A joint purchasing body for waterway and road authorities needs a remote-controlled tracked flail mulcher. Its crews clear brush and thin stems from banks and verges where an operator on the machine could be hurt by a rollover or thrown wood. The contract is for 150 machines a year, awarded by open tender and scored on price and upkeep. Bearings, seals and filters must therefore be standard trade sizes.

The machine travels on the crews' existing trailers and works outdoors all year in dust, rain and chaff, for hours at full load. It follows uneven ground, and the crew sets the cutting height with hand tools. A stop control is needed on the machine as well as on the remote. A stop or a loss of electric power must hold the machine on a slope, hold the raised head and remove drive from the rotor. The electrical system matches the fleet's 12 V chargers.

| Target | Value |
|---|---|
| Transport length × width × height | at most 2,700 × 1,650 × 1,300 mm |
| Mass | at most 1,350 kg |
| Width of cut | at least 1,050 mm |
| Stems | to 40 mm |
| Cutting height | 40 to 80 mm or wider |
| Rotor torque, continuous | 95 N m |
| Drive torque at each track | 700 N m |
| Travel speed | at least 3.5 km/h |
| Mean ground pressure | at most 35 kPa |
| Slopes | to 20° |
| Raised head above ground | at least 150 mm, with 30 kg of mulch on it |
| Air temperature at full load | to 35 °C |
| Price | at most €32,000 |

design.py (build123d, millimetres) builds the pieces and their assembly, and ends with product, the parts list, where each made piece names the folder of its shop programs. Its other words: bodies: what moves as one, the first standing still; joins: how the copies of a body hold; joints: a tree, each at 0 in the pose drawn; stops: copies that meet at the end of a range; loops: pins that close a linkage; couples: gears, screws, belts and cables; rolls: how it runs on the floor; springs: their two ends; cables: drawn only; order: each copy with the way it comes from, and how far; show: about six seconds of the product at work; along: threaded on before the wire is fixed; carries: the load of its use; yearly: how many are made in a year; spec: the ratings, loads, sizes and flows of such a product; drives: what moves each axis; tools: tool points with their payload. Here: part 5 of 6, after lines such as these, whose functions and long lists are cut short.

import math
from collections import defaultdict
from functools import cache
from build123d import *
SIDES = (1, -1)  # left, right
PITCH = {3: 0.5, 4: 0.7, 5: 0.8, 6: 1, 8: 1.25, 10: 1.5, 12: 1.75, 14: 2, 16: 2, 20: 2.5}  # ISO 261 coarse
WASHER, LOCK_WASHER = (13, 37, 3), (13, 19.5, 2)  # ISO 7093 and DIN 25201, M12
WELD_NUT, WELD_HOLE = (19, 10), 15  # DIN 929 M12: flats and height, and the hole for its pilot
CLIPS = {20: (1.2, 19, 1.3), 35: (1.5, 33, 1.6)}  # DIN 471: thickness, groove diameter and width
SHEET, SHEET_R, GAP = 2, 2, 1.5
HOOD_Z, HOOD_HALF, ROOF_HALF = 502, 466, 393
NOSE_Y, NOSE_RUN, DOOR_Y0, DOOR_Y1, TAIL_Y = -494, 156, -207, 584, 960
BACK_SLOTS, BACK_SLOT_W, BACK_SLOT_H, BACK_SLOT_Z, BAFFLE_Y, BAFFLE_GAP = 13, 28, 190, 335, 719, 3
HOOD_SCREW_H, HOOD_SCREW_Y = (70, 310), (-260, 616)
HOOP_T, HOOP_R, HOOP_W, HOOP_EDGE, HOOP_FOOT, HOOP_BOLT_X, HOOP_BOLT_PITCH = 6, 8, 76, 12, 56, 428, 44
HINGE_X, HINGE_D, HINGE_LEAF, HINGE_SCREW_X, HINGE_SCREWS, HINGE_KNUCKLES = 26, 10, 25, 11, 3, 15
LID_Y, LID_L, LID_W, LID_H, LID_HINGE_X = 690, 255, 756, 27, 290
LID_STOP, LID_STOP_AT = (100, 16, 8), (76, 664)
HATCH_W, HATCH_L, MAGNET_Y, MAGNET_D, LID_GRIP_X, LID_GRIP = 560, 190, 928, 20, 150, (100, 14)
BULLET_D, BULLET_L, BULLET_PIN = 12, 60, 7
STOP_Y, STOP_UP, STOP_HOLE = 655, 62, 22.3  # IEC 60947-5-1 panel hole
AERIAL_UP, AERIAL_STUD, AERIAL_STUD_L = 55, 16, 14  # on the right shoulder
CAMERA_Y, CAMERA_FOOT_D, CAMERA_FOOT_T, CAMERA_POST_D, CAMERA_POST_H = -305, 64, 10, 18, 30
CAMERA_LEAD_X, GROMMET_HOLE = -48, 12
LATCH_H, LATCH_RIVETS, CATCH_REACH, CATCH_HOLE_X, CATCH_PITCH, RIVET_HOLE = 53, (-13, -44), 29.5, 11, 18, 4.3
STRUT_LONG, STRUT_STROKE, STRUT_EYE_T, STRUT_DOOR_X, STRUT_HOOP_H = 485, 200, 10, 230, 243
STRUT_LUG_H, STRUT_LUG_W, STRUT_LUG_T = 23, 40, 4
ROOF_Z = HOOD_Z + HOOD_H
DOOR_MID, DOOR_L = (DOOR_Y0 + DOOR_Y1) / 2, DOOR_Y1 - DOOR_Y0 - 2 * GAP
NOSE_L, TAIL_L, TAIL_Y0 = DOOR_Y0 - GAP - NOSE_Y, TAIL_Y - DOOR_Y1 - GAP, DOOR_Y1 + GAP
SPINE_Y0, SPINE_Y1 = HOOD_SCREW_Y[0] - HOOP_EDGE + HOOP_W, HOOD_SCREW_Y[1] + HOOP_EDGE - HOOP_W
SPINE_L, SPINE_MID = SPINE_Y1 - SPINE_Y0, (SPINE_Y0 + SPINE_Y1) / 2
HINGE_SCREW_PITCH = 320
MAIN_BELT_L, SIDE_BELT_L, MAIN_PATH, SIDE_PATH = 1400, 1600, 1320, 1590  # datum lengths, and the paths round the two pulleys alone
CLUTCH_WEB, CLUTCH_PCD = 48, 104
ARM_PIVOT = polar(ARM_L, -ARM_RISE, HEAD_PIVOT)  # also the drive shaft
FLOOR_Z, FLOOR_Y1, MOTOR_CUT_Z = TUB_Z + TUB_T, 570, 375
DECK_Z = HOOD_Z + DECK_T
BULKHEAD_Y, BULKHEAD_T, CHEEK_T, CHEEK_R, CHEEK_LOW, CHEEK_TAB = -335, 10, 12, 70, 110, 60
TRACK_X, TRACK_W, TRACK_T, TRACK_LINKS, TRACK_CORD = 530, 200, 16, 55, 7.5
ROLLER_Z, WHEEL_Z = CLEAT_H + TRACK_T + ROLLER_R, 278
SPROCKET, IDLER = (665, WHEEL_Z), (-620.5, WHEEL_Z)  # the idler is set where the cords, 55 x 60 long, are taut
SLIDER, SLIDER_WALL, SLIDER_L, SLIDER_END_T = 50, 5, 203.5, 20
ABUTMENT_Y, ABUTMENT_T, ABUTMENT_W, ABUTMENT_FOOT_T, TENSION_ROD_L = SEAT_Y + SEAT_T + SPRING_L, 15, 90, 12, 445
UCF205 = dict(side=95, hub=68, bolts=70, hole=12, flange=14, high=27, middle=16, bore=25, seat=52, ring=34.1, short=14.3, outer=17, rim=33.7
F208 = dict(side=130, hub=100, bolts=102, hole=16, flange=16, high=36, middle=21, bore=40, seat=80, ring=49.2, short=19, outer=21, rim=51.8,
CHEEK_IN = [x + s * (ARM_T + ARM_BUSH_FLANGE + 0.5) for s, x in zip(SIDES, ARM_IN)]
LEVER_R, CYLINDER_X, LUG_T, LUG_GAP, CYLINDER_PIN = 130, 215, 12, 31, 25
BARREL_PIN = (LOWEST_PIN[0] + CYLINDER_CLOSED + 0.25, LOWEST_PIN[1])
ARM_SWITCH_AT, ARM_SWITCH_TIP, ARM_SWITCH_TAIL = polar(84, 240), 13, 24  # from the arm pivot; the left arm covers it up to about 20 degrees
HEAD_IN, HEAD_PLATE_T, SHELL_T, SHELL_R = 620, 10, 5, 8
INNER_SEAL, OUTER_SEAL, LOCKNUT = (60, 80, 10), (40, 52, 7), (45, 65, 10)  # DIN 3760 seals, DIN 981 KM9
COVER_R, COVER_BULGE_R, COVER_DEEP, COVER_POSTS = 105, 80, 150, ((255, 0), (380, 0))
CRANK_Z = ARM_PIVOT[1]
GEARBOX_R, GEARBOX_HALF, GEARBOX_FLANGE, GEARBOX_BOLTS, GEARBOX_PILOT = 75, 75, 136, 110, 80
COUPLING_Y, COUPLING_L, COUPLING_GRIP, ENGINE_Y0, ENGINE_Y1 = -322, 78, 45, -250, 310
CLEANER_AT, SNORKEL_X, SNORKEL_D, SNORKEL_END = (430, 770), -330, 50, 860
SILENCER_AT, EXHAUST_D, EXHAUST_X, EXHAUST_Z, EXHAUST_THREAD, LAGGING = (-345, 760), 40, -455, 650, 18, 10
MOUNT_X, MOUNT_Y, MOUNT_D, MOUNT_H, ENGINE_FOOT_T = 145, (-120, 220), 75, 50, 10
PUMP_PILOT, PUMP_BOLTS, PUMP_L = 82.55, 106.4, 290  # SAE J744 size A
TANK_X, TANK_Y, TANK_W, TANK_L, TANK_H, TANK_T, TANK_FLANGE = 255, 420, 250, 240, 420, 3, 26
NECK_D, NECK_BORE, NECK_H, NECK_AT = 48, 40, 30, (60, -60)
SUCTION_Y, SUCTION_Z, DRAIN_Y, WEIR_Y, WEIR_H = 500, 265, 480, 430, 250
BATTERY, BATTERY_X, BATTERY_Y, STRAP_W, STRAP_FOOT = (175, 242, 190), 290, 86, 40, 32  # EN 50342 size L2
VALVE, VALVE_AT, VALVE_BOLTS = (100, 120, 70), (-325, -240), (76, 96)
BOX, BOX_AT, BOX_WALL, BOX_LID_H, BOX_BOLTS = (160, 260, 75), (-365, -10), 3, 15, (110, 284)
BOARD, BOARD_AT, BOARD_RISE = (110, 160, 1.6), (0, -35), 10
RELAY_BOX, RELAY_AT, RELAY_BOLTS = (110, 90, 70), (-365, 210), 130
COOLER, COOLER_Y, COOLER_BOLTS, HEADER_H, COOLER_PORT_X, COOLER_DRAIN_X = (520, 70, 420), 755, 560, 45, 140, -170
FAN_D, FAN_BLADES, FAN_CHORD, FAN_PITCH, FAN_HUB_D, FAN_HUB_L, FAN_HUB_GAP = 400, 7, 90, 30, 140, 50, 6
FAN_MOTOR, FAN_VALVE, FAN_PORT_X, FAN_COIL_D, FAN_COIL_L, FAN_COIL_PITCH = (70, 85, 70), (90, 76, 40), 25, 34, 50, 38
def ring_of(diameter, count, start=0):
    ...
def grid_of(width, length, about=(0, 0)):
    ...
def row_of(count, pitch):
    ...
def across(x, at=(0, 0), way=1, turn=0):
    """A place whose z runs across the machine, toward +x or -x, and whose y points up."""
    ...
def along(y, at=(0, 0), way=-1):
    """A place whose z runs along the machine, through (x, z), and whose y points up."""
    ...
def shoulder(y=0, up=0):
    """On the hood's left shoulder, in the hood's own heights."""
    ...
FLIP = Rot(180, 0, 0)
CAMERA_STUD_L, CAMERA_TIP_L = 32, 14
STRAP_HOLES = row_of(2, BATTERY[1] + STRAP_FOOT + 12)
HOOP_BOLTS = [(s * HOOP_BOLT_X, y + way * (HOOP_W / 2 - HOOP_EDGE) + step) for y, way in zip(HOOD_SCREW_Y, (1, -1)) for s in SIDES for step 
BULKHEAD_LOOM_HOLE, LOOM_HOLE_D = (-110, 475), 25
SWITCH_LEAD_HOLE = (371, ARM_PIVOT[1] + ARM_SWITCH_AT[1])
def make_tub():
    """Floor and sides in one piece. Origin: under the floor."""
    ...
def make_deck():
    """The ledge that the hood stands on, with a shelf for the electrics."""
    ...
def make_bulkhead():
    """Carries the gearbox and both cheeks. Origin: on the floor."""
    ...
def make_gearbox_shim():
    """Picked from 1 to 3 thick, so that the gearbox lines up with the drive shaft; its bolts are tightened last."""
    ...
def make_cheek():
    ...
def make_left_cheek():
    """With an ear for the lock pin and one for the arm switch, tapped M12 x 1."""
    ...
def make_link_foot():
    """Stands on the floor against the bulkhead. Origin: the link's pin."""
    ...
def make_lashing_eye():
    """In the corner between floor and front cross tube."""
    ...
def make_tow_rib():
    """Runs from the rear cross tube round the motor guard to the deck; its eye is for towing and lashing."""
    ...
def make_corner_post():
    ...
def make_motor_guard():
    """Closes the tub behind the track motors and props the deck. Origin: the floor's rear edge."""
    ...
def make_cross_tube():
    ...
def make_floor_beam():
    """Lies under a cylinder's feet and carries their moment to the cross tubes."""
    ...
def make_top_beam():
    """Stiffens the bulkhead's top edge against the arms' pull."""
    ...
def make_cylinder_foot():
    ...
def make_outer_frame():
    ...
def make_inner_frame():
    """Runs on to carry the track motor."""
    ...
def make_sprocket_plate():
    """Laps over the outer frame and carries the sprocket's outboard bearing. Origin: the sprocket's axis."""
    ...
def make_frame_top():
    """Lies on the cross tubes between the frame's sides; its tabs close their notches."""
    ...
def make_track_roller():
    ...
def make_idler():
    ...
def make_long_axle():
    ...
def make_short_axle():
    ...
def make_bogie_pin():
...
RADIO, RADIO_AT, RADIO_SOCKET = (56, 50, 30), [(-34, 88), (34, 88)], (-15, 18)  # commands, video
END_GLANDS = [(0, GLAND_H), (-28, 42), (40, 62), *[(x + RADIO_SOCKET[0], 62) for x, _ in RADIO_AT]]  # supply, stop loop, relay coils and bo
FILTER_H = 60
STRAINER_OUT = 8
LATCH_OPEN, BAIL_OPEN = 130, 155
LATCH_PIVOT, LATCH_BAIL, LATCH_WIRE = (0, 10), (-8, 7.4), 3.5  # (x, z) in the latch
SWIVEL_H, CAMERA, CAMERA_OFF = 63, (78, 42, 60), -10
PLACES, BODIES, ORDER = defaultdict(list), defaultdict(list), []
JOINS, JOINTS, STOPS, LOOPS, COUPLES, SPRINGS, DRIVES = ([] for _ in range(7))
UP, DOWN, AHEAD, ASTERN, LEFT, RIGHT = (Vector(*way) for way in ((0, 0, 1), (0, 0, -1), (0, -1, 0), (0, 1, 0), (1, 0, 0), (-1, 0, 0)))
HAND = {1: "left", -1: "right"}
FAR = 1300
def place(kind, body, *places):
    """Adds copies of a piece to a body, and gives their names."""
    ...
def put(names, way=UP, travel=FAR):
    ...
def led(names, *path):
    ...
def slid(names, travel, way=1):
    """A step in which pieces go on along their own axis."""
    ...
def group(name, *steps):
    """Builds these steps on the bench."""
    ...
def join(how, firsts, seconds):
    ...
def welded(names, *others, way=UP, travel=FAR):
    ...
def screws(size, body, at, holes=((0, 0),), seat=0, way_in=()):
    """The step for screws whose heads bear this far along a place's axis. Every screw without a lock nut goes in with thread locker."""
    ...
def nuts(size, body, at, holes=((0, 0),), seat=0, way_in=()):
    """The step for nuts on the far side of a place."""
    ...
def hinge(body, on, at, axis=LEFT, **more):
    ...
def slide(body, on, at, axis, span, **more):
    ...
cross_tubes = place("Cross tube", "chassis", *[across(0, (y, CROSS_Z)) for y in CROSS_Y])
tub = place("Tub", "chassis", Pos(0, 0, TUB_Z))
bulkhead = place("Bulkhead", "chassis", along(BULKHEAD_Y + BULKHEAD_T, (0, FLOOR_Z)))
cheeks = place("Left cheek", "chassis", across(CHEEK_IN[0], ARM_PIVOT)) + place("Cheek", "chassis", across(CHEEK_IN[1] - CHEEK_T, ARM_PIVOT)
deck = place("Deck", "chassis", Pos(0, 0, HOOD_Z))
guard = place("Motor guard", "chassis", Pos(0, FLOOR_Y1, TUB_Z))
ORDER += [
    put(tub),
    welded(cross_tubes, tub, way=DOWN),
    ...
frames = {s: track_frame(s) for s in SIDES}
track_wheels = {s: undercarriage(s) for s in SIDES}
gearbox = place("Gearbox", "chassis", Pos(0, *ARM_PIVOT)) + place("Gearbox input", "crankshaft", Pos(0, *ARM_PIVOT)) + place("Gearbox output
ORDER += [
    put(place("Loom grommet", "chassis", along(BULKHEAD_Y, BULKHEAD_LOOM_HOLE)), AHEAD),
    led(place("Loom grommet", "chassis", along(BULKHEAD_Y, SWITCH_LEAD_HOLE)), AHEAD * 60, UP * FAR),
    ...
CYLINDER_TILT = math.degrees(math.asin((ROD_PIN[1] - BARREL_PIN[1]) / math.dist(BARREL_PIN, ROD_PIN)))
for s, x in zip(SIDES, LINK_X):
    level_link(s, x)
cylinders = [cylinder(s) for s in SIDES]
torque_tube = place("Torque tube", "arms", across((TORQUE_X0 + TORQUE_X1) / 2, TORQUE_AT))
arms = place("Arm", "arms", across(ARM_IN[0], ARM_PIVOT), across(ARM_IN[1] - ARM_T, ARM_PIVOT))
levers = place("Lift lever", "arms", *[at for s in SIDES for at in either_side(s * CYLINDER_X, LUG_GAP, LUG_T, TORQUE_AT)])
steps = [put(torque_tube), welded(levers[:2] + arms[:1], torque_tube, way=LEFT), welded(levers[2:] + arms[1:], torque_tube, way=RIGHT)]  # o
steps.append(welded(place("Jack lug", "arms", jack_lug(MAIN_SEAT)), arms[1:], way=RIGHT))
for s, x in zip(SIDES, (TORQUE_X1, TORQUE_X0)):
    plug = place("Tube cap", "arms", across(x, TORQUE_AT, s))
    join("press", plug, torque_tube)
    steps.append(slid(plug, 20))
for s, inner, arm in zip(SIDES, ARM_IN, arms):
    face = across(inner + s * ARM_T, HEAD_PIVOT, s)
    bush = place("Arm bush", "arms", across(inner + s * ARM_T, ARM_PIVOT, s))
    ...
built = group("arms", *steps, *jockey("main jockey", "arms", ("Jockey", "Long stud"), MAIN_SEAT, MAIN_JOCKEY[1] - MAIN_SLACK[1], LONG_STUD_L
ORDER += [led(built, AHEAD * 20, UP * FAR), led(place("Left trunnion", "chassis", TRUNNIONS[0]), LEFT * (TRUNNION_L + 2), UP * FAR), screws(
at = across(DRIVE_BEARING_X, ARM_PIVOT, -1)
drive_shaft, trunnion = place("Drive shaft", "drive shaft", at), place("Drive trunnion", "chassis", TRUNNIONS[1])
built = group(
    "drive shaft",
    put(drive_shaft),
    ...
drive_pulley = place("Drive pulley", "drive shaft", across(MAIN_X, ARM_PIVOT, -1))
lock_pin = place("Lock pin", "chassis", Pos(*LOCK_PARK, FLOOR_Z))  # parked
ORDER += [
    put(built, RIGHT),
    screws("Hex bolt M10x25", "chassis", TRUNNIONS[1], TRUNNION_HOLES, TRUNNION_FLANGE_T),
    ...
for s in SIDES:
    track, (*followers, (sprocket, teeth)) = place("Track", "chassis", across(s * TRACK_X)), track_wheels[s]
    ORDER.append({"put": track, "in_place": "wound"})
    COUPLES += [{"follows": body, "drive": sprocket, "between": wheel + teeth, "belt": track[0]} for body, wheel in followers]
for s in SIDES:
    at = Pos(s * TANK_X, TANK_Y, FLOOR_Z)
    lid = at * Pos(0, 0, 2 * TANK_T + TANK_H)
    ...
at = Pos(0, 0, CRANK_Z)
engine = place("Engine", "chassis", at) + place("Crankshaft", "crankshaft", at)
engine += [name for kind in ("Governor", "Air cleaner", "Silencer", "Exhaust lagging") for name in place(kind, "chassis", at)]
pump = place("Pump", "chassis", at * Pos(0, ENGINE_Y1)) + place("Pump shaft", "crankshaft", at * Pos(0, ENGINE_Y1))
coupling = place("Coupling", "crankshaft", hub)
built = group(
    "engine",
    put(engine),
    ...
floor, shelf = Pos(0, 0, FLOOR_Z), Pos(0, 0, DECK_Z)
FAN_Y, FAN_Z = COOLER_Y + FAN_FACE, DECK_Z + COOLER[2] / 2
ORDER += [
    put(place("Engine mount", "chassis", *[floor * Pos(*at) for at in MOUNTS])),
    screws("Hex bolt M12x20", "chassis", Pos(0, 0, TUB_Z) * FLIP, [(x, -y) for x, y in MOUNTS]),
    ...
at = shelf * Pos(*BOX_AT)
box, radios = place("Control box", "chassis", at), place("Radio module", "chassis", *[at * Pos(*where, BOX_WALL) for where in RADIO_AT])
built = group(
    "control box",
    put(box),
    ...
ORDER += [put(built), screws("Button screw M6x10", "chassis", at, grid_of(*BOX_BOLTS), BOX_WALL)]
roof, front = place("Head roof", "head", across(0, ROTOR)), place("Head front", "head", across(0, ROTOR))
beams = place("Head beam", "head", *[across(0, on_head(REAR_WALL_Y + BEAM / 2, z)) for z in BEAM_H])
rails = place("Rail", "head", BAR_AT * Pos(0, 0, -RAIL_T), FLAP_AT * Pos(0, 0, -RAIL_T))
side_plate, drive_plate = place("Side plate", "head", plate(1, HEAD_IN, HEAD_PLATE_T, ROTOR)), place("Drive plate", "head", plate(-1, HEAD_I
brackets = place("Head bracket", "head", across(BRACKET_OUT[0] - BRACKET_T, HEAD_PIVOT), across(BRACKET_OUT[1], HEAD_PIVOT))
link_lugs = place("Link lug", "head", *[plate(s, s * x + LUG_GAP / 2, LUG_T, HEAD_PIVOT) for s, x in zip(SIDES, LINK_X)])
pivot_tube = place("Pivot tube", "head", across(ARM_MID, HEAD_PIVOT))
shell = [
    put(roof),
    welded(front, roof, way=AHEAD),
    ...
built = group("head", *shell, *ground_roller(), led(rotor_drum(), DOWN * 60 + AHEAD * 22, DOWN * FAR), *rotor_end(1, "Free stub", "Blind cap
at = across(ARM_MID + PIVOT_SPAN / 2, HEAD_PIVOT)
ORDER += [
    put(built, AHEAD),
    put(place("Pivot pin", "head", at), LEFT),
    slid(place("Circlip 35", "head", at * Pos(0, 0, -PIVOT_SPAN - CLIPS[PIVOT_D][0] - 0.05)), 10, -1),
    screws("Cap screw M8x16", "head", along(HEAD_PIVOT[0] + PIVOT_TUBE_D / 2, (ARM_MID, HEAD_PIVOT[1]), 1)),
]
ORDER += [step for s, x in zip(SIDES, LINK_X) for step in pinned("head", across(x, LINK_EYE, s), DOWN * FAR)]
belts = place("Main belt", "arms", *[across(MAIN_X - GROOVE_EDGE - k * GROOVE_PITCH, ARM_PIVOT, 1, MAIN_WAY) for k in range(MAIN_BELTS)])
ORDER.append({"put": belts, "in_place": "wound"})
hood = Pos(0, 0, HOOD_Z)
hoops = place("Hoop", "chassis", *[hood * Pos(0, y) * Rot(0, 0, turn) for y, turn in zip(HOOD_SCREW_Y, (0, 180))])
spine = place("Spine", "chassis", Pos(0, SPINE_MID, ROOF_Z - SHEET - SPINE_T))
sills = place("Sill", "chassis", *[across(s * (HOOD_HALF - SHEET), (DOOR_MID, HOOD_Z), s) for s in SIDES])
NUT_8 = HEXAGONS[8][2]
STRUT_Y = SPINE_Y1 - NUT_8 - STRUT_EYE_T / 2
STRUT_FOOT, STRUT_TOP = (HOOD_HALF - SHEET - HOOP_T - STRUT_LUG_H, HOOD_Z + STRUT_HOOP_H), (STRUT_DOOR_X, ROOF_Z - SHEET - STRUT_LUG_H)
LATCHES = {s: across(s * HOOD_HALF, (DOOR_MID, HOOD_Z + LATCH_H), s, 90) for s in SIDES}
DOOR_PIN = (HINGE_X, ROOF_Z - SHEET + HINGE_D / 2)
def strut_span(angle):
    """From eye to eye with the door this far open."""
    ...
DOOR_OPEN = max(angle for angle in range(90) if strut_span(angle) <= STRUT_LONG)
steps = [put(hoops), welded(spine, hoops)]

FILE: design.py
for s, sill in zip(SIDES, sills):
    lug = place("Strut lug", "chassis", along(SPINE_Y1 + STRUT_LUG_T, (s * STRUT_FOOT[0], STRUT_FOOT[1])) * Rot(0, 0, 90 * s))
    steps += [welded([sill], hoops, way=LEFT * s), welded(lug, hoops[1:], way=AHEAD)]
built = group("hood frame", *steps)
ORDER += [put(built), *[screws("Hex bolt M6x12", "chassis", shelf, holes, HOOP_T, (way, UP * FAR)) for holes, way in ((HOOP_BOLTS[:4], AHEAD * 180), (HOOP_BOLTS[4:], ASTERN * 80))]]


def strut_stud(body, eye, way_in):
    """A bolt through a gas spring's eye, jammed on its lug between two nuts so that the eye stays free."""
    half = STRUT_EYE_T / 2
    return [
        put(place("Nut M8", body, eye * Pos(0, 0, -half - NUT_8)), DOWN, 30),
        screws("Hex bolt M8x35", body, eye, seat=half + 0.5, way_in=[way_in * FAR]),
        nuts("Lock nut M8", body, eye, seat=-half - NUT_8 - STRUT_LUG_T, way_in=[way_in * -FAR]),
    ]

def latch(s, catch):
    lever, bail, at = f"{HAND[s]} latch", f"{HAND[s]} bail", LATCHES[s]
    parts = place("Latch base", "chassis", at) + place("Latch lever", lever, at) + place("Latch bail", bail, at)
    rivets = place("Rivet", "chassis", *[at * Pos(x, 0, RIVET_GRIP - SHEET) for x in LATCH_RIVETS])
    ORDER.extend([put(parts, LEFT * s), led(rivets, RIGHT * s * 10, UP * 150, AHEAD * FAR)])
    # Shut, the lever is held by the bail's pull, which passes 2.6 under its pivot
    hinge(lever, "chassis", (at * Pos(LATCH_PIVOT[0], 0, LATCH_PIVOT[1])).position, at.y_axis.direction, range=[0, LATCH_OPEN], holds_by="hand", after={bail: BAIL_OPEN})
    hinge(bail, lever, (at * Pos(LATCH_BAIL[0], 0, LATCH_BAIL[1])).position, -at.y_axis.direction, range=[0, BAIL_OPEN], holds_by=parts[2:] + catch)
    return {bail: BAIL_OPEN, lever: LATCH_OPEN}


def door(s):
    body, tube, piston = f"{HAND[s]} door", f"{HAND[s]} strut", f"{HAND[s]} strut rod"
    turn, hook = Rot(0, 0, 90 - 90 * s), LATCHES[s] * Pos(CATCH_REACH, 0)
    pin = Pos(0, SPINE_MID) * turn * Pos(DOOR_PIN[0], 0, DOOR_PIN[1])
    foot, top = ((s * x, z) for x, z in (STRUT_FOOT, STRUT_TOP))
    at = along(STRUT_Y, top) * Rot(0, 0, math.degrees(math.atan2(foot[1] - top[1], foot[0] - top[0])))
    panel, leaf, catch = place("Door", body, hood * Pos(0, DOOR_MID) * turn), place("Door leaf", body, pin), place("Latch catch", body, hook)
    join("weld", leaf, panel)
    built = group(
        body,
        put(panel),
        put(place("Fixed leaf", "chassis", pin) + leaf),
        welded(place("Strut lug", body, along(STRUT_Y - STRUT_EYE_T / 2 - NUT_8, top) * Rot(0, 0, 180)), panel, way=DOWN),
        put(catch, LEFT * s),
        put(place("Rivet", body, *[hook * Pos(CATCH_HOLE_X, y, RIVET_GRIP - SHEET) for y in row_of(2, CATCH_PITCH)]), LEFT * s),
        put(place("Gas spring", tube, at) + place("Gas spring rod", piston, at * Pos(strut_span(0) - STRUT_LONG, 0)), DOWN),
        *strut_stud(body, along(STRUT_Y, top, 1), ASTERN),
    )
    hinge_screws = screws("Button screw M5x10", "chassis", pin, [(HINGE_SCREW_X - HINGE_X, y) for y in row_of(HINGE_SCREWS, HINGE_SCREW_PITCH)], SHEET - HINGE_D / 2)
    ORDER.extend([put(built), hinge_screws, *strut_stud("chassis", along(STRUT_Y, foot), AHEAD)])
    hinge(body, "chassis", pin.position, AHEAD * s, range=[0, DOOR_OPEN], holds_by=[f"Gas spring-{SIDES.index(s) + 1}", f"Gas spring rod-{SIDES.index(s) + 1}"], after=latch(s, catch))
    hinge(tube, body, at.position, ASTERN)
    slide(piston, tube, at.position, at.x_axis.direction, [STRUT_LONG - STRUT_STROKE - strut_span(0), STRUT_LONG - strut_span(0)])
    LOOPS.append({"between": [piston, "chassis"], "at": (foot[0], STRUT_Y, foot[1]), "axis": ASTERN})
    STOPS.append({"joint": body, "at": 0, "between": [*panel, hoops[0]]})


for s in SIDES:
    door(s)

nose = place("Nose shell", "chassis", hood * Pos(0, NOSE_Y))
at = Pos(0, CAMERA_Y, ROOF_Z)
built = group(
    "nose",
    put(nose),
    welded(place("Nose front", "chassis", hood * Pos(0, NOSE_Y)), nose, way=AHEAD),
    put(place("Grommet", "chassis", at * Pos(CAMERA_LEAD_X, 0))),
    put(place("Camera foot", "chassis", at)),
    put(place("Camera post", "chassis", at * Pos(0, 0, CAMERA_FOOT_T))),
    put(place("Large washer", "chassis", at * Pos(0, 0, -SHEET - WASHER[2])), DOWN),
    nuts("Lock nut M12", "chassis", at, seat=-SHEET - WASHER[2]),
    put(place("Camera swivel", "chassis", at * Pos(0, 0, CAMERA_FOOT_T + CAMERA_POST_H))),
    put(place("Camera", "chassis", at * Pos(0, 0, CAMERA_FOOT_T + CAMERA_POST_H + SWIVEL_H))),
)
ORDER += [put(built), put(place("Spark arrester", "chassis", across(EXHAUST_X, (SILENCER_AT[0], EXHAUST_Z), -1)), RIGHT)]

tail = place("Tail shell", "chassis", hood * Pos(0, TAIL_Y0))
lid = place("Roof lid", "roof lid", Pos(0, LID_Y + LID_L / 2, ROOF_Z))
magnet = place("Lid magnet", "chassis", Pos(0, MAGNET_Y, ROOF_Z))
LID_PIN = (LID_Y - BULLET_D / 2, ROOF_Z + BULLET_D / 2)
lid_stop = place("Lid stop", "chassis", Pos(*LID_STOP_AT, ROOF_Z))
LID_BEND = SHEET + SHEET_R
LID_CORNER = (BULLET_D / 2 + LID_BEND, LID_H - BULLET_D / 2 - LID_BEND)  # the middle of the bend that lands on the stop, from the pin
LID_OPEN = 180 - math.degrees(math.atan2(*LID_CORNER[::-1]) + math.asin((LID_STOP[2] + LID_BEND - BULLET_D / 2) / math.hypot(*LID_CORNER)))
AERIAL = hood * Rot(0, 0, 180) * shoulder(-STOP_Y, AERIAL_UP)
pins = place("Lid hinge pin", "chassis", *[across(s * LID_HINGE_X, LID_PIN, -s) for s in SIDES])
sockets = place("Lid hinge socket", "roof lid", *PLACES["Lid hinge pin"])
join("weld", pins, tail)
at = hood * shoulder(STOP_Y, STOP_UP)
button = place("Stop button", "chassis", at) + place("Stop button head", "chassis", at)
built = group(
    "tail",
    put(tail),
    welded(place("Tail back", "chassis", hood * Pos(0, TAIL_Y)), tail, way=ASTERN),
    welded(place("Baffle", "chassis", along(BAFFLE_Y, (0, HOOD_Z))), tail, way=AHEAD),
    welded(lid_stop, tail),
    put(place("Snorkel grommet", "chassis", along(BAFFLE_Y - SHEET, (SNORKEL_X, CLEANER_AT[1]))), AHEAD),
    slid(place("Aerial", "chassis", AERIAL), 20),
    slid(place("Aerial nut", "chassis", AERIAL * Pos(0, 0, -SHEET) * FLIP), 15),
    put(magnet),
    screws("Button screw M6x10", "chassis", Pos(0, MAGNET_Y, ROOF_Z) * FLIP, seat=SHEET),
    put(pins + sockets),
    welded(lid, sockets),
    slid(button, 20),
    slid(place("Stop button nut", "chassis", at * Pos(0, 0, -SHEET - 6)), 15, -1),
    slid(place("Stop button contacts", "chassis", at), 15, -1),
)
ORDER += [put(built, ASTERN), *[screws("Button screw M6x10", "chassis", across(s * HOOD_HALF, (0, HOOD_Z), s), [(s * y, h) for y in HOOD_SCREW_Y for h in HOOD_SCREW_H]) for s in SIDES]]
hinge("roof lid", "chassis", (0, *LID_PIN), range=[0, LID_OPEN], holds_by=magnet + lid)  # open, it leans past upright on its stop
STOPS += [{"joint": "roof lid", "at": at, "between": lid + stop} for at, stop in ((0, tail), (LID_OPEN, lid_stop))]


# ---------------------------------------------------------------- what each piece is
BLUE, BLACK, ZINC, STEEL = "#2a7fd8 paint", "black paint", "zinc steel", "bright steel"
S235, S355, DC01, C45, ALLOY = "mild steel S235", "structural steel S355", "steel DC01", "steel C45", "alloy steel 42CrMo4"
PIECES = {}


def made(material, finish, *names):
    PIECES.update({name: {"folder": name.lower().replace(" ", "_"), "material": material, "finish": finish} for name in names})


def thread(size, start, end, male=False, pitch=None):
    return {"male": male, "d": size, "pitch": pitch or PITCH[size], "from": start, "to": end}


def bought(name, *parts):
    """Each part of a unit: its piece, material, finish, grams and threads."""
    for piece, material, finish, grams, *threads in parts:
        PIECES[piece] = {"bought": name, "material": material, "finish": finish, "grams": grams}
        if threads:
            PIECES[piece]["threads"] = threads
        if material == "rubber" and piece != "Engine mount":
            PIECES[piece]["flexible"] = True


def grub_threads(size):
    return [thread(size["grub"], at.position, (at * Pos(0, 0, (size["rim"] - size["bore"]) / 2)).position) for at in grub_seats(size)]


made(S235, BLUE, "Strut lug", "Lid stop")
made(DC01, BLUE, "Nose shell", "Nose front", "Tail shell", "Tail back", "Door", "Sill", "Roof lid", "Baffle", "Cover band", "Cover face")
made(S235, BLUE, "Tub", "Deck", "Corner post", "Motor guard", "Head roof", "Head front", "Tower rim", "Rail", "Battery tray")
made(S235, BLACK, "Hoop", "Spine", "Tank wall", "Tank floor", "Tank top", "Tank flange", "Filler neck", "Camera foot", "Suction wall", "Tank weir")
made(S235, ZINC, "Battery strap", "Flap keeper", "Camera post", "End washer", "Gearbox shim")
made(S355, BLUE, "Floor beam", "Top beam", "Abutment foot", "Slider end", "Left cheek", "Link foot", "Link lug", "Lashing eye", "Tow rib", "Jockey foot", "Jack lug", "Long stud", "Short stud")
made(S355, BLUE, "Cross tube", "Bulkhead", "Cheek", "Cylinder foot", "Inner frame", "Outer frame", "Frame top", "Sprocket plate", "Guide", "Guide foot", "Abutment", "Carrier post", "Carrier axle")
made(S355, BLUE, "Bogie tube", "Bogie plate", "Fork back", "Fork arm", "Slider", "Spring seat", "Arm", "Torque tube", "Lift lever", "Bearing housing", "Blind cap", "Seal cap")
made(S355, BLUE, "Side plate", "Drive plate", "Head beam", "Head bracket", "Shaft stand", "Pivot tube", "Brace", "Height plate", "Ground stub")
made(S355, BLACK, "Rotor tube", "Rotor plug", "Hammer lug", "Balance weight", "Ground tube", "Ground plug", "Pivot flange")
PIECES["Slider end"]["threads"] = [thread(20, (0, 0, SLIDER_END_T), (0, 0, 0))]
made(C45, BLUE, "Track roller", "Idler")
made(S355, STEEL, "Distance tube")
made(C45, ZINC, "Long axle", "Short axle", "Bogie pin", "Long spacer", "Short spacer", "Pulley spacer", "Left trunnion", "Drive trunnion", "Pivot pin")
made(C45, BLACK, "Sprocket stub")
made(C45, "blackened steel", "Cylinder pin")
made(ALLOY, BLACK, "Sprocket hub", "Cross shaft", "Hammer")
made(ALLOY, "blackened steel", "Drive shaft", "Free stub", "Drive stub")
made("case-hardening steel 16MnCr5", STEEL, "Hardened bush")
made("wear steel 450 HB", BLACK, "Sprocket", "Shredding bar")
made("ductile iron", "blackened steel", "Drive pulley", "Upper pulley", "Rotor pulley")
made("cast iron", "blackened steel", "Clutch pulley", "Jockey", "Side jockey")
made("phosphor bronze", "bronze", "Arm bush")
made("spring steel", BLUE, "Recoil spring")
made("acetal (POM)", "#d8d6d0 plastic", "Carrier roller")
made("rubber", "black rubber", "Flap")
made("FR4", "green plastic", "Controller board")

NORMS = {"Hex bolt": "ISO4017", "Cap screw": "ISO4762", "Button screw": "ISO7380", "Set screw": "ISO4026", "Nut": "ISO4032", "Lock nut": "ISO7040"}
for kind in PLACES:
    family, _, size = kind.rpartition(" ")
    if family in NORMS:
        PIECES[kind] = {"bought": f"{NORMS[family]} {size}"}
PIECES["Button screw M10x35"]["finish"] = "blackened steel"
PIECES |= {"Tension rod": {"bought": f"ROD M20x{TENSION_ROD_L}"}, "Rivet": {"bought": f"RIVET 4x{RIVET_GRIP}"}}

RACE = "bearing steel 100Cr6"
bought("ball bearing 6204-2RS, 20 x 47 x 14", ("6204 inner ring", RACE, STEEL, 32), ("6204 outer ring", RACE, STEEL, 74))
bought("ball bearing 6305-2RS, 25 x 62 x 17", ("6305 inner ring", RACE, STEEL, 70), ("6305 outer ring", RACE, STEEL, 160))
bought("sealed spherical roller bearing 22206-2RS, 30 x 62 x 25", ("22206 inner ring", RACE, STEEL, 105), ("22206 outer ring", RACE, STEEL, 235))
bought("spherical roller bearing 22309, 45 x 100 x 36", ("22309 inner ring", RACE, STEEL, 400), ("22309 outer ring", RACE, STEEL, 1000))
bought("double-row ball bearing 3207-2RS, 35 x 72 x 27", ("3207 inner ring", RACE, STEEL, 150), ("3207 outer ring", RACE, STEEL, 290))
bought("square flange ball bearing UCF205, bore 25", ("UCF205 housing", "cast iron", BLACK, 700), ("UCF205 inner ring", RACE, STEEL, 105, *grub_threads(UCF205)))
bought("square flange unit F208 with a sealed spherical roller insert, bore 40, C 89 kN", ("F208 housing", "cast iron", BLACK, 1850), ("F208 inner ring", RACE, STEEL, 320, *grub_threads(F208)))
bought("wrapped composite bush 25 x 28 x 20", ("Bogie bush", "mild steel strip with sintered bronze and PTFE lining", "tin-plated steel", 18.7))
bought("wrapped composite bush 35 x 39 x 50", ("Pivot bush", "mild steel strip with sintered bronze and PTFE lining", "tin-plated steel", 88))
bought("rotary shaft seal 60 x 80 x 10, type AS, nbr", ("Inner seal", "rubber", "black rubber", 38))
bought("rotary shaft seal 40 x 52 x 7, type AS, nbr", ("Outer seal", "rubber", "black rubber", 11))
bought("rotary shaft seal 35 x 62 x 7, type AS, nbr", ("Wheel seal", "rubber", "black rubber", 20))
bought("rotary shaft seal 25 x 32 x 4, nbr", ("Bogie seal", "rubber", "black rubber", 2))
bought("bearing lock nut KM9 with nylon insert, M45 x 1.5", ("Bearing nut", C45, ZINC, 120, thread(LOCKNUT[0], (0, 0, 0), (0, 0, LOCKNUT[2]), pitch=1.5)))
bought("straight grease nipple DIN 71412, M6", ("Grease nipple", ZINC, ZINC, 3, thread(6, (0, 0, -5.5), (0, 0, 0), True)))
bought("large or penny washer ISO7093 M12, 37 x 3, zinc steel", ("Large washer", "mild steel", ZINC, 22.2))
bought("wedge lock washer pair M12, DIN 25201, 13 x 19.5 x 2", ("Lock washer", "hardened steel", ZINC, 2.3))
bought("hexagon weld nut DIN 929 M12, plain steel", ("Weld nut", "mild steel", BLUE, 16, thread(12, (0, 0, -1.4), (0, 0, WELD_NUT[1]))))
bought("parallel key DIN6885 A 8 x 7 x 70, steel C45", ("Key 8x7", C45, STEEL, 30))
bought("parallel key DIN6885 A 10 x 8 x 56, steel C45", ("Key 10x8", C45, STEEL, 34))
for shaft, (thick, groove, wide) in CLIPS.items():
    bought(f"shaft circlip DIN 471 {shaft} x {thick}, groove {groove} x {wide}", (f"Circlip {shaft}", "spring steel", "blackened steel", shaft * thick / 14))
    PIECES[f"Circlip {shaft}"]["flexible"] = True
bought("bore circlip DIN 472 62 x 2, groove 65 x 2.15", ("Bore circlip", "spring steel", "blackened steel", 12))
PIECES["Bore circlip"]["flexible"] = True
bought("ball lock pin 16 x 35 with a T handle, stainless, 55 kN in single shear", ("Lock pin", "stainless steel 304", "stainless steel", 126))
bought("turnbuckle link M24 with lock nuts, eyes bored 25, 410 to 480 between them, 40 kN", ("Level link", "steel", BLACK, 2700))
bought(f"cogged V-belt XPB, datum length {MAIN_BELT_L}, matched set", ("Main belt", "rubber", "black rubber", 258))
bought(f"low-stretch cogged V-belt XPB, datum length {SIDE_BELT_L} +-2, matched set", ("Side belt", "rubber", "black rubber", 295))
bought(f"rubber track {TRACK_W} x 60 x {TRACK_LINKS} links, steel cords and cores", ("Track", "rubber", "#2b2b2b rubber", 32000))
bought(
    "diesel engine, 3 cylinders, water-cooled, 28 kW at 2600 rpm, 12 V starter, 40 A alternator, with electronic governor, air cleaner and lagged silencer",
    ("Engine", "cast iron", "dark grey paint", 122000, *[thread(10, (x, ENGINE_Y1, 0), (x, ENGINE_Y1 - 22, 0)) for x in row_of(2, PUMP_BOLTS)]),
    ("Crankshaft", ALLOY, STEEL, 32000, *[thread(8, (x, FLYWHEEL_Y, z), (x, FLYWHEEL_Y + 16, z)) for x, z in COUPLING_HOLES]),
    ("Governor", "mild steel", ZINC, 700),
    ("Air cleaner", "PP", "black plastic", 3000),
    ("Silencer", "mild steel", BLACK, 5500, thread(EXHAUST_D, *[(EXHAUST_X + x, SILENCER_AT[0], EXHAUST_Z - CRANK_Z) for x in (0, EXHAUST_THREAD)], True, 1.5)),
    ("Exhaust lagging", "glass fibre", BLACK, 900),
)
bought("spark arrester for a 30 kW diesel, M40 x 1.5", ("Spark arrester", "mild steel", BLACK, 600, thread(EXHAUST_D, (0, 0, -EXHAUST_THREAD), (0, 0, 0), pitch=1.5)))
bought("rubber buffer mount 75 x 50 M12, two tapped holes", ("Engine mount", "rubber", "black rubber", 480, thread(12, (0, 0, 0), (0, 0, 18)), thread(12, (0, 0, MOUNT_H), (0, 0, MOUNT_H - 18))))
bought("rubber ring flywheel coupling SAE 6 1/2, clamp hub bored 30 with keyway, 315 N m, 875 N m peak, takes 2 mm of offset", ("Coupling", "cast iron", "blackened steel", 5200))
bought(
    "right-angle bevel gearbox 1:1, 260 N m at 2600 rpm, hollow output 30, wheel on the output side",
    ("Gearbox", "cast iron", "dark grey paint", 15000, *[thread(10, (x, GEARBOX_BACK, z), (x, GEARBOX_BACK - 20, z)) for x, z in grid_of(GEARBOX_BOLTS, GEARBOX_BOLTS)]),
    ("Gearbox input", ALLOY, STEEL, 1550),
    ("Gearbox output", ALLOY, STEEL, 1700),
)
bought(
    "electromagnetic clutch 12 V 5 A, 250 N m, bore 35, with a bearing-mounted field and torque fork",
    ("Clutch field", "mild steel", BLACK, 6000),
    ("Clutch rotor", "mild steel", BLACK, 7500),
    ("Clutch armature", "mild steel", BLACK, 5500, *[thread(8, (u, v, CLUTCH_L), (u, v, CLUTCH_L - 18)) for u, v in ring_of(CLUTCH_PCD, 6)]),
)
bought("tandem piston pump 2 x 14 cc, 200 bar reliefs, bypass valves for towing, 12 V 1.8 A proportional coils, with charge pump and 4 cc gear pump for 250 bar, SAE A", ("Pump", "cast iron", BLACK, 19000), ("Pump shaft", ALLOY, STEEL, 530))
bought("orbital hydraulic motor 315 cc with spring brake, 700 N m at 160 bar, shaft 32", ("Track motor", "cast iron", BLACK, 15500), ("Track motor shaft", ALLOY, STEEL, 2000))
bought("double-acting hydraulic cylinder, bore 50, rod 30, stroke 100, 25 mm eyes, 180 bar", ("Lift cylinder", "steel", BLACK, 3162), ("Lift piston", "steel, hard chromed", "chrome", 2163))
bought("hydraulic valve block: lift at 6 L/min with float and load holding, brake release with hand pump, 90 bar relief, three 12 V 2 A coils", ("Valve block", "aluminium", "aluminium", 3200))
bought(
    f"cooling pack with a guarded {FAN_D} mm fan on a reversible hydraulic gear motor, 3.2 cc, 1 kW at 2800 rpm and 80 bar, 100 bar relief, case drain, two 12 V 1.5 A valve coils; "
    "radiator 24 kW and oil cooler 5 kW at 1 m3/s of air at 40 C, with chaff screen and box shroud",
    ("Cooler", "aluminium", BLACK, 15000),
    ("Fan motor", "aluminium", "aluminium", 2400),
    ("Fan", "PA6-GF30", "black plastic", 1100),
)
bought("starter battery 12 V 60 Ah, size L2", ("Battery", "PP", "black plastic", 15000))
bought("fuse and relay box 12 V with isolator, 200 A main fuse, minus bar, starter and fan relays", ("Relay box", "PA6", "black plastic", 900))
bought(
    "sealed aluminium case 260 x 160 x 90, IP67, with a clear lid and twelve cable glands",
    ("Control box", "aluminium", "grey paint", 1300, *[thread(4, (u, v, BOX[2]), (u, v, BOX[2] - 14)) for u, v in BOX_CORNERS],
     *[thread(3, (u, v, BOX_WALL + BOARD_RISE), (u, v, BOX_WALL + BOARD_RISE - 8)) for u, v in BOARD_POSTS]),
    ("Control box lid", "PC", "clear", 260),
)
bought("radio module 12 V, 2.4 GHz, for commands or video", ("Radio module", "aluminium", "black plastic", 90))
bought("puck aerial 2.4 GHz with two leads, 50 across, M16 x 1.5 stud, IP67",
       ("Aerial", "ABS", "black plastic", 45, thread(AERIAL_STUD, (0, 0, -AERIAL_STUD_L), (0, 0, -0.5), True, 1.5)), ("Aerial nut", "brass", "nickel", 8, thread(AERIAL_STUD, (0, 0, 0), (0, 0, 5), pitch=1.5)))
bought("magnetic speed pickup M12 x 1, 12 V", ("Speed pickup", "stainless steel 304", STEEL, 80, thread(12, (0, 0, -PICKUP_L), (0, 0, 0), True, 1)))
bought("inductive proximity switch M12 x 1, flush, 4 mm range, 12 V, normally open, IP67", ("Arm switch", "stainless steel 304", STEEL, 30, thread(12, (0, 0, -ARM_SWITCH_TIP), (0, 0, 0), True, 1)))
bought(f"male-female hexagon standoff M10 x {COVER_DEEP} + {HEAD_PLATE_T}, 17 across flats, zinc steel",
       ("Cover post", "mild steel", ZINC, 250, thread(10, (0, 0, -HEAD_PLATE_T), (0, 0, 0), True), thread(10, (0, 0, COVER_DEEP), (0, 0, COVER_DEEP - 22))))
bought("tank cap M48 x 2, vented", ("Filler cap", "PA6", "black plastic", 40, thread(NECK_D, (0, 0, -14), (0, 0, 0), pitch=2)))
bought("tank unit with pick-up, return, level sender and gasket, 420 deep", ("Tank unit", "aluminium", "aluminium", 350))
bought("hydraulic breather cap M48 x 2, 10 micron", ("Breather cap", "PA6", "black plastic", 70, thread(NECK_D, (0, 0, -14), (0, 0, 0), pitch=2)))
bought("tank-top return filter 40 L/min, 10 micron, with bypass, level switch and gasket", ("Return filter", "aluminium", "aluminium", 800))
bought("suction strainer 50 L/min, 125 micron, M48 x 2, for a hose of 25 bore", ("Suction strainer", "mild steel", ZINC, 350, thread(NECK_D, (0, 0, -14), (0, 0, 0), pitch=2)))
bought("drain plug M12 x 12 with sealing ring", ("Drain plug", "mild steel", ZINC, 26, thread(12, (0, 0, -12), (0, 0, 0), True)))
bought(f"piano hinge 50 x 2, {SPINE_L - 8} long, steel", ("Fixed leaf", S235, BLACK, 400), ("Door leaf", S235, BLACK, 310))
bought("weld-on barrel hinge, 12 across and 60 long", ("Lid hinge pin", S235, STEEL, 31.8), ("Lid hinge socket", S235, STEEL, 18.6))
bought("deep pot magnet 20 x 25, M6, 60 N on painted sheet", ("Lid magnet", "mild steel", ZINC, 57, thread(6, (0, 0, 0), (0, 0, 9))))
bought("gas spring with eyes 8/18, stroke 200, length 485, 250 N", ("Gas spring", S235, BLACK, 158), ("Gas spring rod", "steel C35", "chrome", 115))
bought("over-centre toggle latch with spring wire bail, 90 long, 1000 N", ("Latch base", ZINC, ZINC, 16.2), ("Latch lever", ZINC, ZINC, 22.3), ("Latch bail", ZINC, ZINC, 9.1))
bought("hook plate for a toggle latch, 30 wide", ("Latch catch", ZINC, ZINC, 7.5))
bought(
    "emergency stop button for a 22 mm hole, 30 mm mushroom, twist release, 2 NC, 10 A",
    ("Stop button", "pa6", "black plastic", 14, thread(22, (0, 0, -13), (0, 0, -0.5), True, 1.5)),
    ("Stop button head", "pa6", "red plastic", 9),
    ("Stop button nut", "pa6", "grey plastic", 4, thread(22, (0, 0, 0), (0, 0, 6), pitch=1.5)),
    ("Stop button contacts", "pa6", "grey plastic", 28),
)
bought("ball head with clamp knob, M12 foot, 1/4-20 stud",
       ("Camera swivel", "aluminium", BLACK, 160, thread(12, (0, 0, 0), (0, 0, CAMERA_TIP_L + 3)), thread(6.35, (0, 0, SWIVEL_H), (0, 0, SWIVEL_H + 6), True, 1.27)))
bought("video camera 12 V 3 W, IP67, 1/4-20 socket", ("Camera", "ABS", "black plastic", 190, thread(6.35, (0, 0, 0), (0, 0, 8), pitch=1.27)))
bought("ribbed rubber cap for tube 50 x 10", ("Tube cap", "rubber", "black rubber", 7))
bought("rubber grommet for a 25 mm hole, 25 x 16, 10 mm panel", ("Loom grommet", "rubber", "black rubber", 6))
bought("rubber grommet for a 64 mm hole, 64 x 50, 2 mm panel", ("Snorkel grommet", "rubber", "black rubber", 11))
bought("rubber grommet for a 12 mm hole, 12 x 8, 2 mm panel", ("Grommet", "rubber", "black rubber", 0.9))


# ---------------------------------------------------------------- cables and hoses
CABLES = []
RED_LEAD, LOOM, HOSE = "red plastic", "black plastic", "black rubber"


def cable(diameter, finish, *points):
    """Straight runs and bends of just over three diameters. A body's name before a point carries the cable from there on."""
    body, corners = "chassis", []
    for point in points:
        if isinstance(point, str):
            body = point
        else:
            corners.append((body, Vector(point)))
    ways = [(b - a).normalized() for (_, a), (_, b) in zip(corners, corners[1:])]
    through = [[*corners[0], ways[0]]]
    for (body, at), before, after in zip(corners[1:], ways, ways[1:]):
        back = 3.1 * diameter * math.tan(math.radians(before.get_angle(after) / 2))
        through += [[body, at - before * back, before], [body, at + after * back, after]]
    CABLES.append({"d": diameter, "finish": finish, "through": [*through, [*corners[-1], ways[-1]]]})


GLAND_Z, PLUG_Z, RELAY_X, RELAY_Y = DECK_Z + GLAND_H, DECK_Z + BOX_WALL + BOARD_RISE + 10, RELAY_AT[0] + RELAY_BOX[0] / 2, RELAY_AT[1] + RELAY_BOX[1] / 2
POST_X, POST_Y, POST_Z = BATTERY_X - BATTERY[0] / 2 + 25, [BATTERY_Y + y for y in row_of(2, BATTERY[1] - 50)], FLOOR_Z + BATTERY[2]
EARTH_Y, EARTH_Z = BATTERY_Y + STRAP_HOLES[0], FLOOR_Z + SHEET + HEXAGONS[6][1]
TANK_Z, UNIT_Y, (FUEL_X, OIL_X) = FLOOR_Z + 2 * TANK_T + TANK_H + TANK_RING_T, TANK_Y + TANK_UNIT_AT[1], [s * (TANK_X + TANK_UNIT_AT[0]) for s in SIDES]
ELBOW_Z = TANK_Z + 20
COIL_Z, COIL_Y, GEAR_PUMP_Y = CRANK_Z + 100, [ENGINE_Y1 + y + 18 for y in PUMP_SECTIONS], 578
FAN_COIL_X, FAN_COIL_Y, FAN_COIL_Z = -FAN_VALVE[0] / 2 - FAN_COIL_L, [FAN_Y + FAN_VALVE_AT[0] + y for y in row_of(2, FAN_COIL_PITCH)], FAN_Z + FAN_VALVE_AT[1]
FAN_PORT_Z, FAN_RETURN_X, FAN_DRAIN = FAN_COIL_Z - FAN_VALVE[2] / 2, 58, (550, 705)
VALVE_X, VALVE_Y, VALVE_BACK, VALVE_TOP, VALVE_PORT_Z = *VALVE_AT, VALVE_AT[1] + VALVE[1] / 2, FLOOR_Z + VALVE[2] + 55, FLOOR_Z + 14

COOLER_FRONT, COOLER_LOW, COOLER_HIGH = COOLER_Y - COOLER[1] / 2, DECK_Z + 22, DECK_Z + COOLER[2] - 22


def from_box(number, plug, turn_x, turn_z, *onward):
    """A lead from a plug on the board, through its gland, and then up or down to turn_z."""
    x, y = BOX_AT[0] + BOARD_AT[0] + plug[0], BOX_AT[1] + BOX_GLANDS[number]
    over = [(BOX_AT[0] + 10, y, GLAND_Z + 8 * (number % 2))] * (plug[0] < 0)
    inside = (x, BOX_AT[1] + BOARD_AT[1] + plug[1], PLUG_Z), *over, (BOX_AT[0] + BOX[0] / 2 - 18, y, GLAND_Z)
    cable(GLAND_LEADS[number], LOOM, *inside, (turn_x, y, GLAND_Z), (turn_x, y, turn_z), *onward)


def to_head(number, plug, shift, *onward):
    """Through the bulkhead, over the arm pivot, along the right arm, and in a loop to the head's upper beam."""
    x, z, lane = BULKHEAD_LOOM_HOLE[0], BULKHEAD_LOOM_HOLE[1] + shift, -180 - 2 * shift
    on_arm = (-126, -520, 430 + shift), (-126, -606 - shift, 448 + shift), (-128, -725 - shift, 340 + shift), (-180, -770, 320 + shift)
    from_box(number, plug, lane, z, (lane, -280, z), (x, -280, z), (x, -390, z), (x, -450, z + 30), "arms", *on_arm, "head", (-220, -842, 372 + shift), *onward)


# Battery, starter and charging
cable(10, RED_LEAD, (POST_X, POST_Y[1], POST_Z), (POST_X, POST_Y[1], 455), (POST_X, 284, 455), (POST_X, 284, 315), (-252, 284, 315), (-252, 240, 525), (RELAY_X, 240, 525))
cable(10, RED_LEAD, (RELAY_X, 215, 525), (-252, 215, 525), (-252, 264, 315), (200, 264, 315), (200, 264, 545), (200, 30, 596), (150, -20, 596), (150, -60, 596))
cable(10, LOOM, (POST_X, POST_Y[0], POST_Z), (POST_X, POST_Y[0], 455), (110, POST_Y[0], 455))
cable(7, LOOM, (-110, 185, 470), (-252, 185, 470), (-252, 185, 525), (RELAY_X, 185, 525))  # engine block to the relay box's minus bar
cable(10, LOOM, (110, EARTH_Y, 440), (BATTERY_X, EARTH_Y, 440), (BATTERY_X, EARTH_Y, EARTH_Z))  # engine block to the tub, at the battery strap's front bolt
cable(6, RED_LEAD, (-165, 115, 600), (-165, 90, 600), (-225, 90, 600), (-255, 130, 590), (-255, 185, 560), (RELAY_X, 185, 560))
cable(GLAND_LEADS[7], LOOM, (-407, -7, PLUG_Z), (BOX_AT[0], 30, GLAND_Z), (BOX_AT[0], RELAY_AT[1] - RELAY_BOX[1] / 2, GLAND_Z))
cable(7, LOOM, (-375, RELAY_Y, 545), (-375, 282, 545), (-375, 282, FAN_Z), (-375, FAN_COIL_Y[1] + 6, FAN_Z), (-160, FAN_COIL_Y[1] + 6, FAN_COIL_Z), (FAN_COIL_X, FAN_COIL_Y[1] + 6, FAN_COIL_Z))
cable(4, LOOM, *[(FAN_COIL_X - out, y, FAN_COIL_Z) for out, y in ((0, FAN_COIL_Y[1] - 6), (16, FAN_COIL_Y[1] - 6), (16, FAN_COIL_Y[0]), (0, FAN_COIL_Y[0]))])
cable(7, LOOM, (-405, RELAY_Y, 530), (-405, 280, 530), (-450, 380, 530), (-450, 590, 530), (-450, 590, 880), (-385, 590, 958), (385, 590, 958), (401, 590, 914), (401, STOP_Y - 10, 914))
for (x, z), lead, plug_y in zip(END_GLANDS[1:], GLAND_LEADS[8:], (-25, -29)):  # the stop loop from J2, and the coils of the starter's and the fan's relays from J5
    x, z = BOX_AT[0] + x, DECK_Z + z
    cable(lead, LOOM, (x, plug_y, PLUG_Z), (x, plug_y, z), (x, RELAY_AT[1] - RELAY_BOX[1] / 2, z))

# Coils, senders, radios and camera
from_box(0, (40, -55), -122, 420, (-122, 270, 420), (-115, 295, 440), (-115, 330, 480), (-60, 330, 570), (-10, COIL_Y[0], 570), (-10, COIL_Y[0], COIL_Z))
cable(7, LOOM, (10, COIL_Y[0] + 10, COIL_Z), (10, COIL_Y[0] + 10, 560), (10, COIL_Y[1], 560), (10, COIL_Y[1], COIL_Z))
from_box(1, (40, -14), -235, 385, (VALVE_X, -120, 385), (VALVE_X, VALVE_Y + 46, 385), (VALVE_X, VALVE_Y + 46, VALVE_TOP))
for y in (VALVE_Y, VALVE_Y + 38):
    cable(4, LOOM, (VALVE_X, y - 6, VALVE_TOP), (VALVE_X, y - 6, VALVE_TOP + 16), (VALVE_X, y - 34, VALVE_TOP + 16), (VALVE_X, y - 34, VALVE_TOP))
to_head(2, (-42, -29), -4, (-570, -842, 368), (-570, -703, 488), (12 - HEAD_IN, -703, 488))
to_head(3, (40, 64), 4, (-430, -842, 376), (-430, -820, 454))
from_box(4, (40, 25), -215, 480, (-110, BOX_AT[1] + BOX_GLANDS[4], 480))
cable(5, LOOM, (110, 45, 500), (GOVERNOR_AT[0], 45, 500), (GOVERNOR_AT[0], 45, CRANK_Z + GOVERNOR_AT[1] - GOVERNOR_D / 2))
on_roof = (CAMERA_LEAD_X, CAMERA_Y, 940), (CAMERA_LEAD_X, CAMERA_Y, 1000), (-12, CAMERA_Y + 45, 1030), (-12, CAMERA_Y + 45, 1100), (-12, CAMERA_Y + CAMERA[1] / 2, 1100)
RADIO_Z, VIDEO_Y = DECK_Z + BOX_WALL + RADIO[2], BOX_AT[1] + BOX_GLANDS[5]
from_radio = (-350, VIDEO_Y + 8, RADIO_Z), (-330, VIDEO_Y, GLAND_Z), (-245, VIDEO_Y, GLAND_Z), (-245, VIDEO_Y, 650)
cable(GLAND_LEADS[5], LOOM, *from_radio, (-245, -205, 650), (-245, -205, 940), *on_roof)
from_box(6, (-42, -50), -215, 480, (-110, BOX_AT[1] + BOX_GLANDS[6], 480))  # to the engine's senders, and on from there to each tank's
cable(5, LOOM, (-100, 285, 620), (OIL_X, 285, 620), (OIL_X, 285, 700), (OIL_X, UNIT_Y - 38, 700), (OIL_X, UNIT_Y - 38, TANK_Z + 4))
cable(5, LOOM, (175, 228, 610), (FUEL_X, 228, 610), (FUEL_X, 228, 700), (FUEL_X, UNIT_Y - 30, 700), (FUEL_X, UNIT_Y - 30, TANK_Z + 4))
(SWITCH_X, SWITCH_Z), SWITCH_Y, SWITCH_END = SWITCH_LEAD_HOLE, ARM_PIVOT[0] + ARM_SWITCH_AT[0], CHEEK_IN[0] + CHEEK_T + ARM_SWITCH_TAIL
cable(4, LOOM, *[(x, y, SWITCH_Z) for x, y in ((110, -120), (180, -120), (180, -308), (SWITCH_X, -308), (SWITCH_X, SWITCH_Y), (SWITCH_END, SWITCH_Y))])  # from the engine's senders to the arm switch
for (x, y), shift, plug in ((RADIO_AT[0], -16, (-407, -56)), (RADIO_AT[0], 16, (-386, -25)), (RADIO_AT[1], -24, (-407, -38))):  # to J9, J2 and J10
    top = (BOX_AT[0] + x + shift, BOX_AT[1] + y - 20)
    cable(3, LOOM, (*top, RADIO_Z), (*top, 572 - shift / 4), (*plug, 572 - shift / 4), (*plug, PLUG_Z))
for (x, z), turn_y, step in zip(END_GLANDS[3:], (150, 157), (-3, 3)):  # each radio's coaxial lead, beside the stop button's to the aerial
    x, y, z, lane = BOX_AT[0] + x, BOX_AT[1] + RADIO_AT[0][1] + RADIO_SOCKET[1], DECK_Z + z, step - 437
    stud = [(AERIAL * Pos(-step, 0, -AERIAL_STUD_L - back)).position for back in (25, 0)]
    cable(3, LOOM, (x, y, RADIO_Z + 10), (x, y, z), (x, turn_y, z), (lane, turn_y, z), (lane, 300, 540), (lane, 590, 540), (lane, 590, 860), *stud)

# Each piston pump's closed loop to its track motor; the gear pump feeds the fan motor and then the valve block, by hoses for 250 bar; the block drains through the cooler and the return filter
for s, y in zip(SIDES, COIL_Y):
    for step, z in ((-1, 455), (1, 405)):
        port = (s * (260 + 15 * step), SPROCKET[0] + 15 * step)
        cable(20, HOSE, (s * 44, y + 18 * step, z), (s * 108, y + 18 * step, z), (s * 108, port[1], z), (*port, z), (*port, WHEEL_Z + 62))
cable(34, HOSE, (TANK_W / 2 - TANK_X + NECK_H + STRAINER_OUT, SUCTION_Y, SUCTION_Z), (15, SUCTION_Y, SUCTION_Z), (15, SUCTION_Y, CRANK_Z - 60))  # flooded suction
cable(10, HOSE, (-36, 545, CRANK_Z + 60), (-36, 545, COOLER_LOW), (COOLER_DRAIN_X, 575, COOLER_LOW), (COOLER_DRAIN_X, COOLER_FRONT, COOLER_LOW))  # the pumps' case drain
cable(16, HOSE, *[(x, GEAR_PUMP_Y, z) for x, z in ((0, CRANK_Z + 38), (0, 530), (-FAN_PORT_X, 590), (-FAN_PORT_X, FAN_PORT_Z))])
from_fan = [(x, GEAR_PUMP_Y, z) for x, z in ((FAN_PORT_X, FAN_PORT_Z), (FAN_PORT_X, 590), (FAN_RETURN_X, 500), (FAN_RETURN_X, 260))]
cable(16, HOSE, *from_fan, (FAN_RETURN_X, 280, 260), (VALVE_X - 10, 280, 260), (VALVE_X - 10, VALVE_BACK, 260))
cable(10, HOSE, (-FAN_MOTOR[0] / 2, *FAN_DRAIN), (OIL_X, *FAN_DRAIN), (OIL_X, UNIT_Y + 31, FAN_DRAIN[1]))  # the fan motor's case drain
cable(16, HOSE, (VALVE_X + 13, VALVE_BACK, 285), (VALVE_X + 13, 280, 285), (-80, 280, 285), (-80, 420, 335), (-80, 582, 335), (-80, 582, COOLER_LOW), (-COOLER_PORT_X, 630, COOLER_LOW), (-COOLER_PORT_X, COOLER_FRONT, COOLER_LOW))
cable(16, HOSE, (OIL_X, COOLER_FRONT, COOLER_HIGH), (OIL_X, UNIT_Y, COOLER_HIGH), (OIL_X, UNIT_Y, TANK_Z + FILTER_H))
cable(10, HOSE, (VALVE_X - 15, VALVE_BACK, 285), (VALVE_X - 15, -100, 285), (-387, 60, 385), (-387, SPROCKET[0], 385), (-387, SPROCKET[0], WHEEL_Z + 57))
cable(10, HOSE, (-350, SPROCKET[0] + 57, WHEEL_Z), (-350, 765, WHEEL_Z), (350, 765, WHEEL_Z), (350, SPROCKET[0] + 57, WHEEL_Z))
for reach, step in zip(CYLINDER_PORTS, (1, -1)):
    left, right = ((across(s * CYLINDER_X, BARREL_PIN, -1, CYLINDER_TILT) * Pos(reach, 40)).position for s in SIDES)
    y = VALVE_Y + 30 * step
    cable(13, HOSE, (VALVE_X - 38, y, VALVE_PORT_Z), (VALVE_X - 38, y, 420), (right.X, right.Y, 420), "right cylinder", right)
    y = VALVE_Y + 10 * step
    cable(13, HOSE, (VALVE_X + 38, y, VALVE_PORT_Z), (VALVE_X + 38, y, 615), (left.X, y, 615), (left.X, left.Y, 500), "left cylinder", left)

# Fuel and coolant
cable(10, HOSE, (FUEL_X - 14, UNIT_Y - 8, ELBOW_Z), (FUEL_X - 14, 305, ELBOW_Z), (160, 265, 655), (160, 240, 655))
cable(10, HOSE, (175, 200, 640), (FUEL_X + 14, 200, 640), (FUEL_X + 14, 280, ELBOW_Z), (FUEL_X + 14, UNIT_Y - 8, ELBOW_Z))
cable(32, HOSE, (0, 255, CRANK_Z + 330), (0, 255, COOLER_HIGH), (COOLER_PORT_X, 560, COOLER_HIGH), (COOLER_PORT_X, COOLER_FRONT, COOLER_HIGH))
cable(32, HOSE, (COOLER_PORT_X, COOLER_FRONT, COOLER_LOW), (COOLER_PORT_X, 605, COOLER_LOW), (70, 515, 600), (70, ENGINE_Y1, 600))


def copies(kind, piece):
    return [at * piece for at in PLACES[kind]]


if __name__ == "__main__":
    assembly = Compound(children=[
        *copies("Cross tube", make_cross_tube()),  # Cross tube
        *copies("Tub", make_tub()),  # Tub
        *copies("Bulkhead", make_bulkhead()),  # Bulkhead
        *copies("Cheek", make_cheek()),  # Cheek
        *copies("Left cheek", make_left_cheek()),  # Left cheek
        *copies("Link foot", make_link_foot()),  # Link foot
        *copies("Lashing eye", make_lashing_eye()),  # Lashing eye
        *copies("Deck", make_deck()),  # Deck
        *copies("Floor beam", make_floor_beam()),  # Floor beam
        *copies("Corner post", make_corner_post()),  # Corner post
        *copies("Cylinder foot", make_cylinder_foot()),  # Cylinder foot
        *copies("Battery tray", make_battery_tray()),  # Battery tray
        *copies("Top beam", make_top_beam()),  # Top beam
        *copies("Motor guard", make_motor_guard()),  # Motor guard
        *copies("Tow rib", make_tow_rib()),  # Tow rib
        *copies("Inner frame", make_inner_frame()),  # Inner frame
        *copies("Outer frame", make_outer_frame()),  # Outer frame
        *copies("Frame top", make_frame_top()),  # Frame top
        *copies("Guide foot", make_guide_foot()),  # Guide foot
        *copies("Carrier post", make_carrier_post()),  # Carrier post
        *copies("Carrier axle", make_carrier_axle()),  # Carrier axle
        *copies("Abutment", make_abutment()),  # Abutment
        *copies("Abutment foot", make_abutment_foot()),  # Abutment foot
        *copies("Sprocket plate", make_sprocket_plate()),  # Sprocket plate
        *copies("Guide", make_guide()),  # Guide
        *copies("Track roller", make_track_roller()),  # Track roller
        *copies("Long axle", make_long_axle()),  # Long axle
        *copies("Distance tube", make_distance_tube()),  # Distance tube
        *copies("Long spacer", make_long_spacer()),  # Long spacer
        *copies("Bogie tube", make_bogie_tube()),  # Bogie tube
        *copies("Bogie plate", make_bogie_plate()),  # Bogie plate
        *copies("Bogie pin", make_bogie_pin()),  # Bogie pin
        *copies("Short axle", make_short_axle()),  # Short axle
        *copies("Short spacer", make_short_spacer()),  # Short spacer
        *copies("Spring seat", make_spring_seat()),  # Spring seat
        *copies("Recoil spring", make_recoil_spring()),  # Recoil spring
        *copies("Fork back", make_fork_back()),  # Fork back
        *copies("Slider", make_slider()),  # Slider
        *copies("Slider end", make_slider_end()),  # Slider end
        *copies("Fork arm", make_fork_arm()),  # Fork arm
        *copies("Idler", make_idler()),  # Idler
        *copies("Carrier roller", make_carrier_roller()),  # Carrier roller
        *copies("Sprocket", make_sprocket()),  # Sprocket
        *copies("Sprocket stub", make_sprocket_stub()),  # Sprocket stub
        *copies("Sprocket hub", make_sprocket_hub()),  # Sprocket hub
        *copies("Gearbox shim", make_gearbox_shim()),  # Gearbox shim
        *copies("Cylinder pin", make_cylinder_pin()),  # Cylinder pin
        *copies("Torque tube", make_torque_tube()),  # Torque tube
        *copies("Arm", make_arm()),  # Arm
        *copies("Lift lever", make_lift_lever()),  # Lift lever
        *copies("Arm bush", make_arm_bush()),  # Arm bush
        *copies("Pivot flange", make_pivot_flange()),  # Pivot flange
        *copies("Left trunnion", make_left_trunnion()),  # Left trunnion
        *copies("Drive shaft", make_drive_shaft()),  # Drive shaft
        *copies("Drive trunnion", make_drive_trunnion()),  # Drive trunnion
        *copies("Pulley spacer", make_pulley_spacer()),  # Pulley spacer
        *copies("Drive pulley", make_drive_pulley()),  # Drive pulley
        *copies("End washer", make_end_washer()),  # End washer
        *copies("Long stud", make_long_stud()),  # Long stud
        *copies("Jockey", make_jockey()),  # Jockey
        *copies("Side jockey", make_side_jockey()),  # Side jockey
        *copies("Jockey foot", make_jockey_foot()),  # Jockey foot
        *copies("Jack lug", make_jack_lug()),  # Jack lug
        *copies("Tank floor", make_tank_floor()),  # Tank floor
        *copies("Tank top", make_tank_top()),  # Tank top
        *copies("Tank wall", make_tank_wall()),  # Tank wall
        *copies("Suction wall", make_suction_wall()),  # Suction wall
        *copies("Tank weir", make_tank_weir()),  # Tank weir
        *copies("Filler neck", make_filler_neck()),  # Filler neck
        *copies("Tank flange", make_tank_flange()),  # Tank flange
        *copies("Battery strap", make_battery_strap()),  # Battery strap
        *copies("Controller board", make_controller_board()),  # Controller board
        *copies("Head roof", make_head_roof()),  # Head roof
        *copies("Head front", make_head_front()),  # Head front
        *copies("Head beam", make_head_beam()),  # Head beam
        *copies("Rail", make_rail()),  # Rail
        *copies("Side plate", make_side_plate()),  # Side plate
        *copies("Drive plate", make_drive_plate()),  # Drive plate
        *copies("Head bracket", make_head_bracket()),  # Head bracket
        *copies("Link lug", make_link_lug()),  # Link lug
        *copies("Pivot tube", make_pivot_tube()),  # Pivot tube
        *copies("Tower rim", make_tower_rim()),  # Tower rim
        *copies("Shaft stand", make_shaft_stand()),  # Shaft stand
        *copies("Brace", make_brace()),  # Brace
        *copies("Shredding bar", make_shredding_bar()),  # Shredding bar
        *copies("Flap", make_flap()),  # Flap
        *copies("Flap keeper", make_flap_keeper()),  # Flap keeper
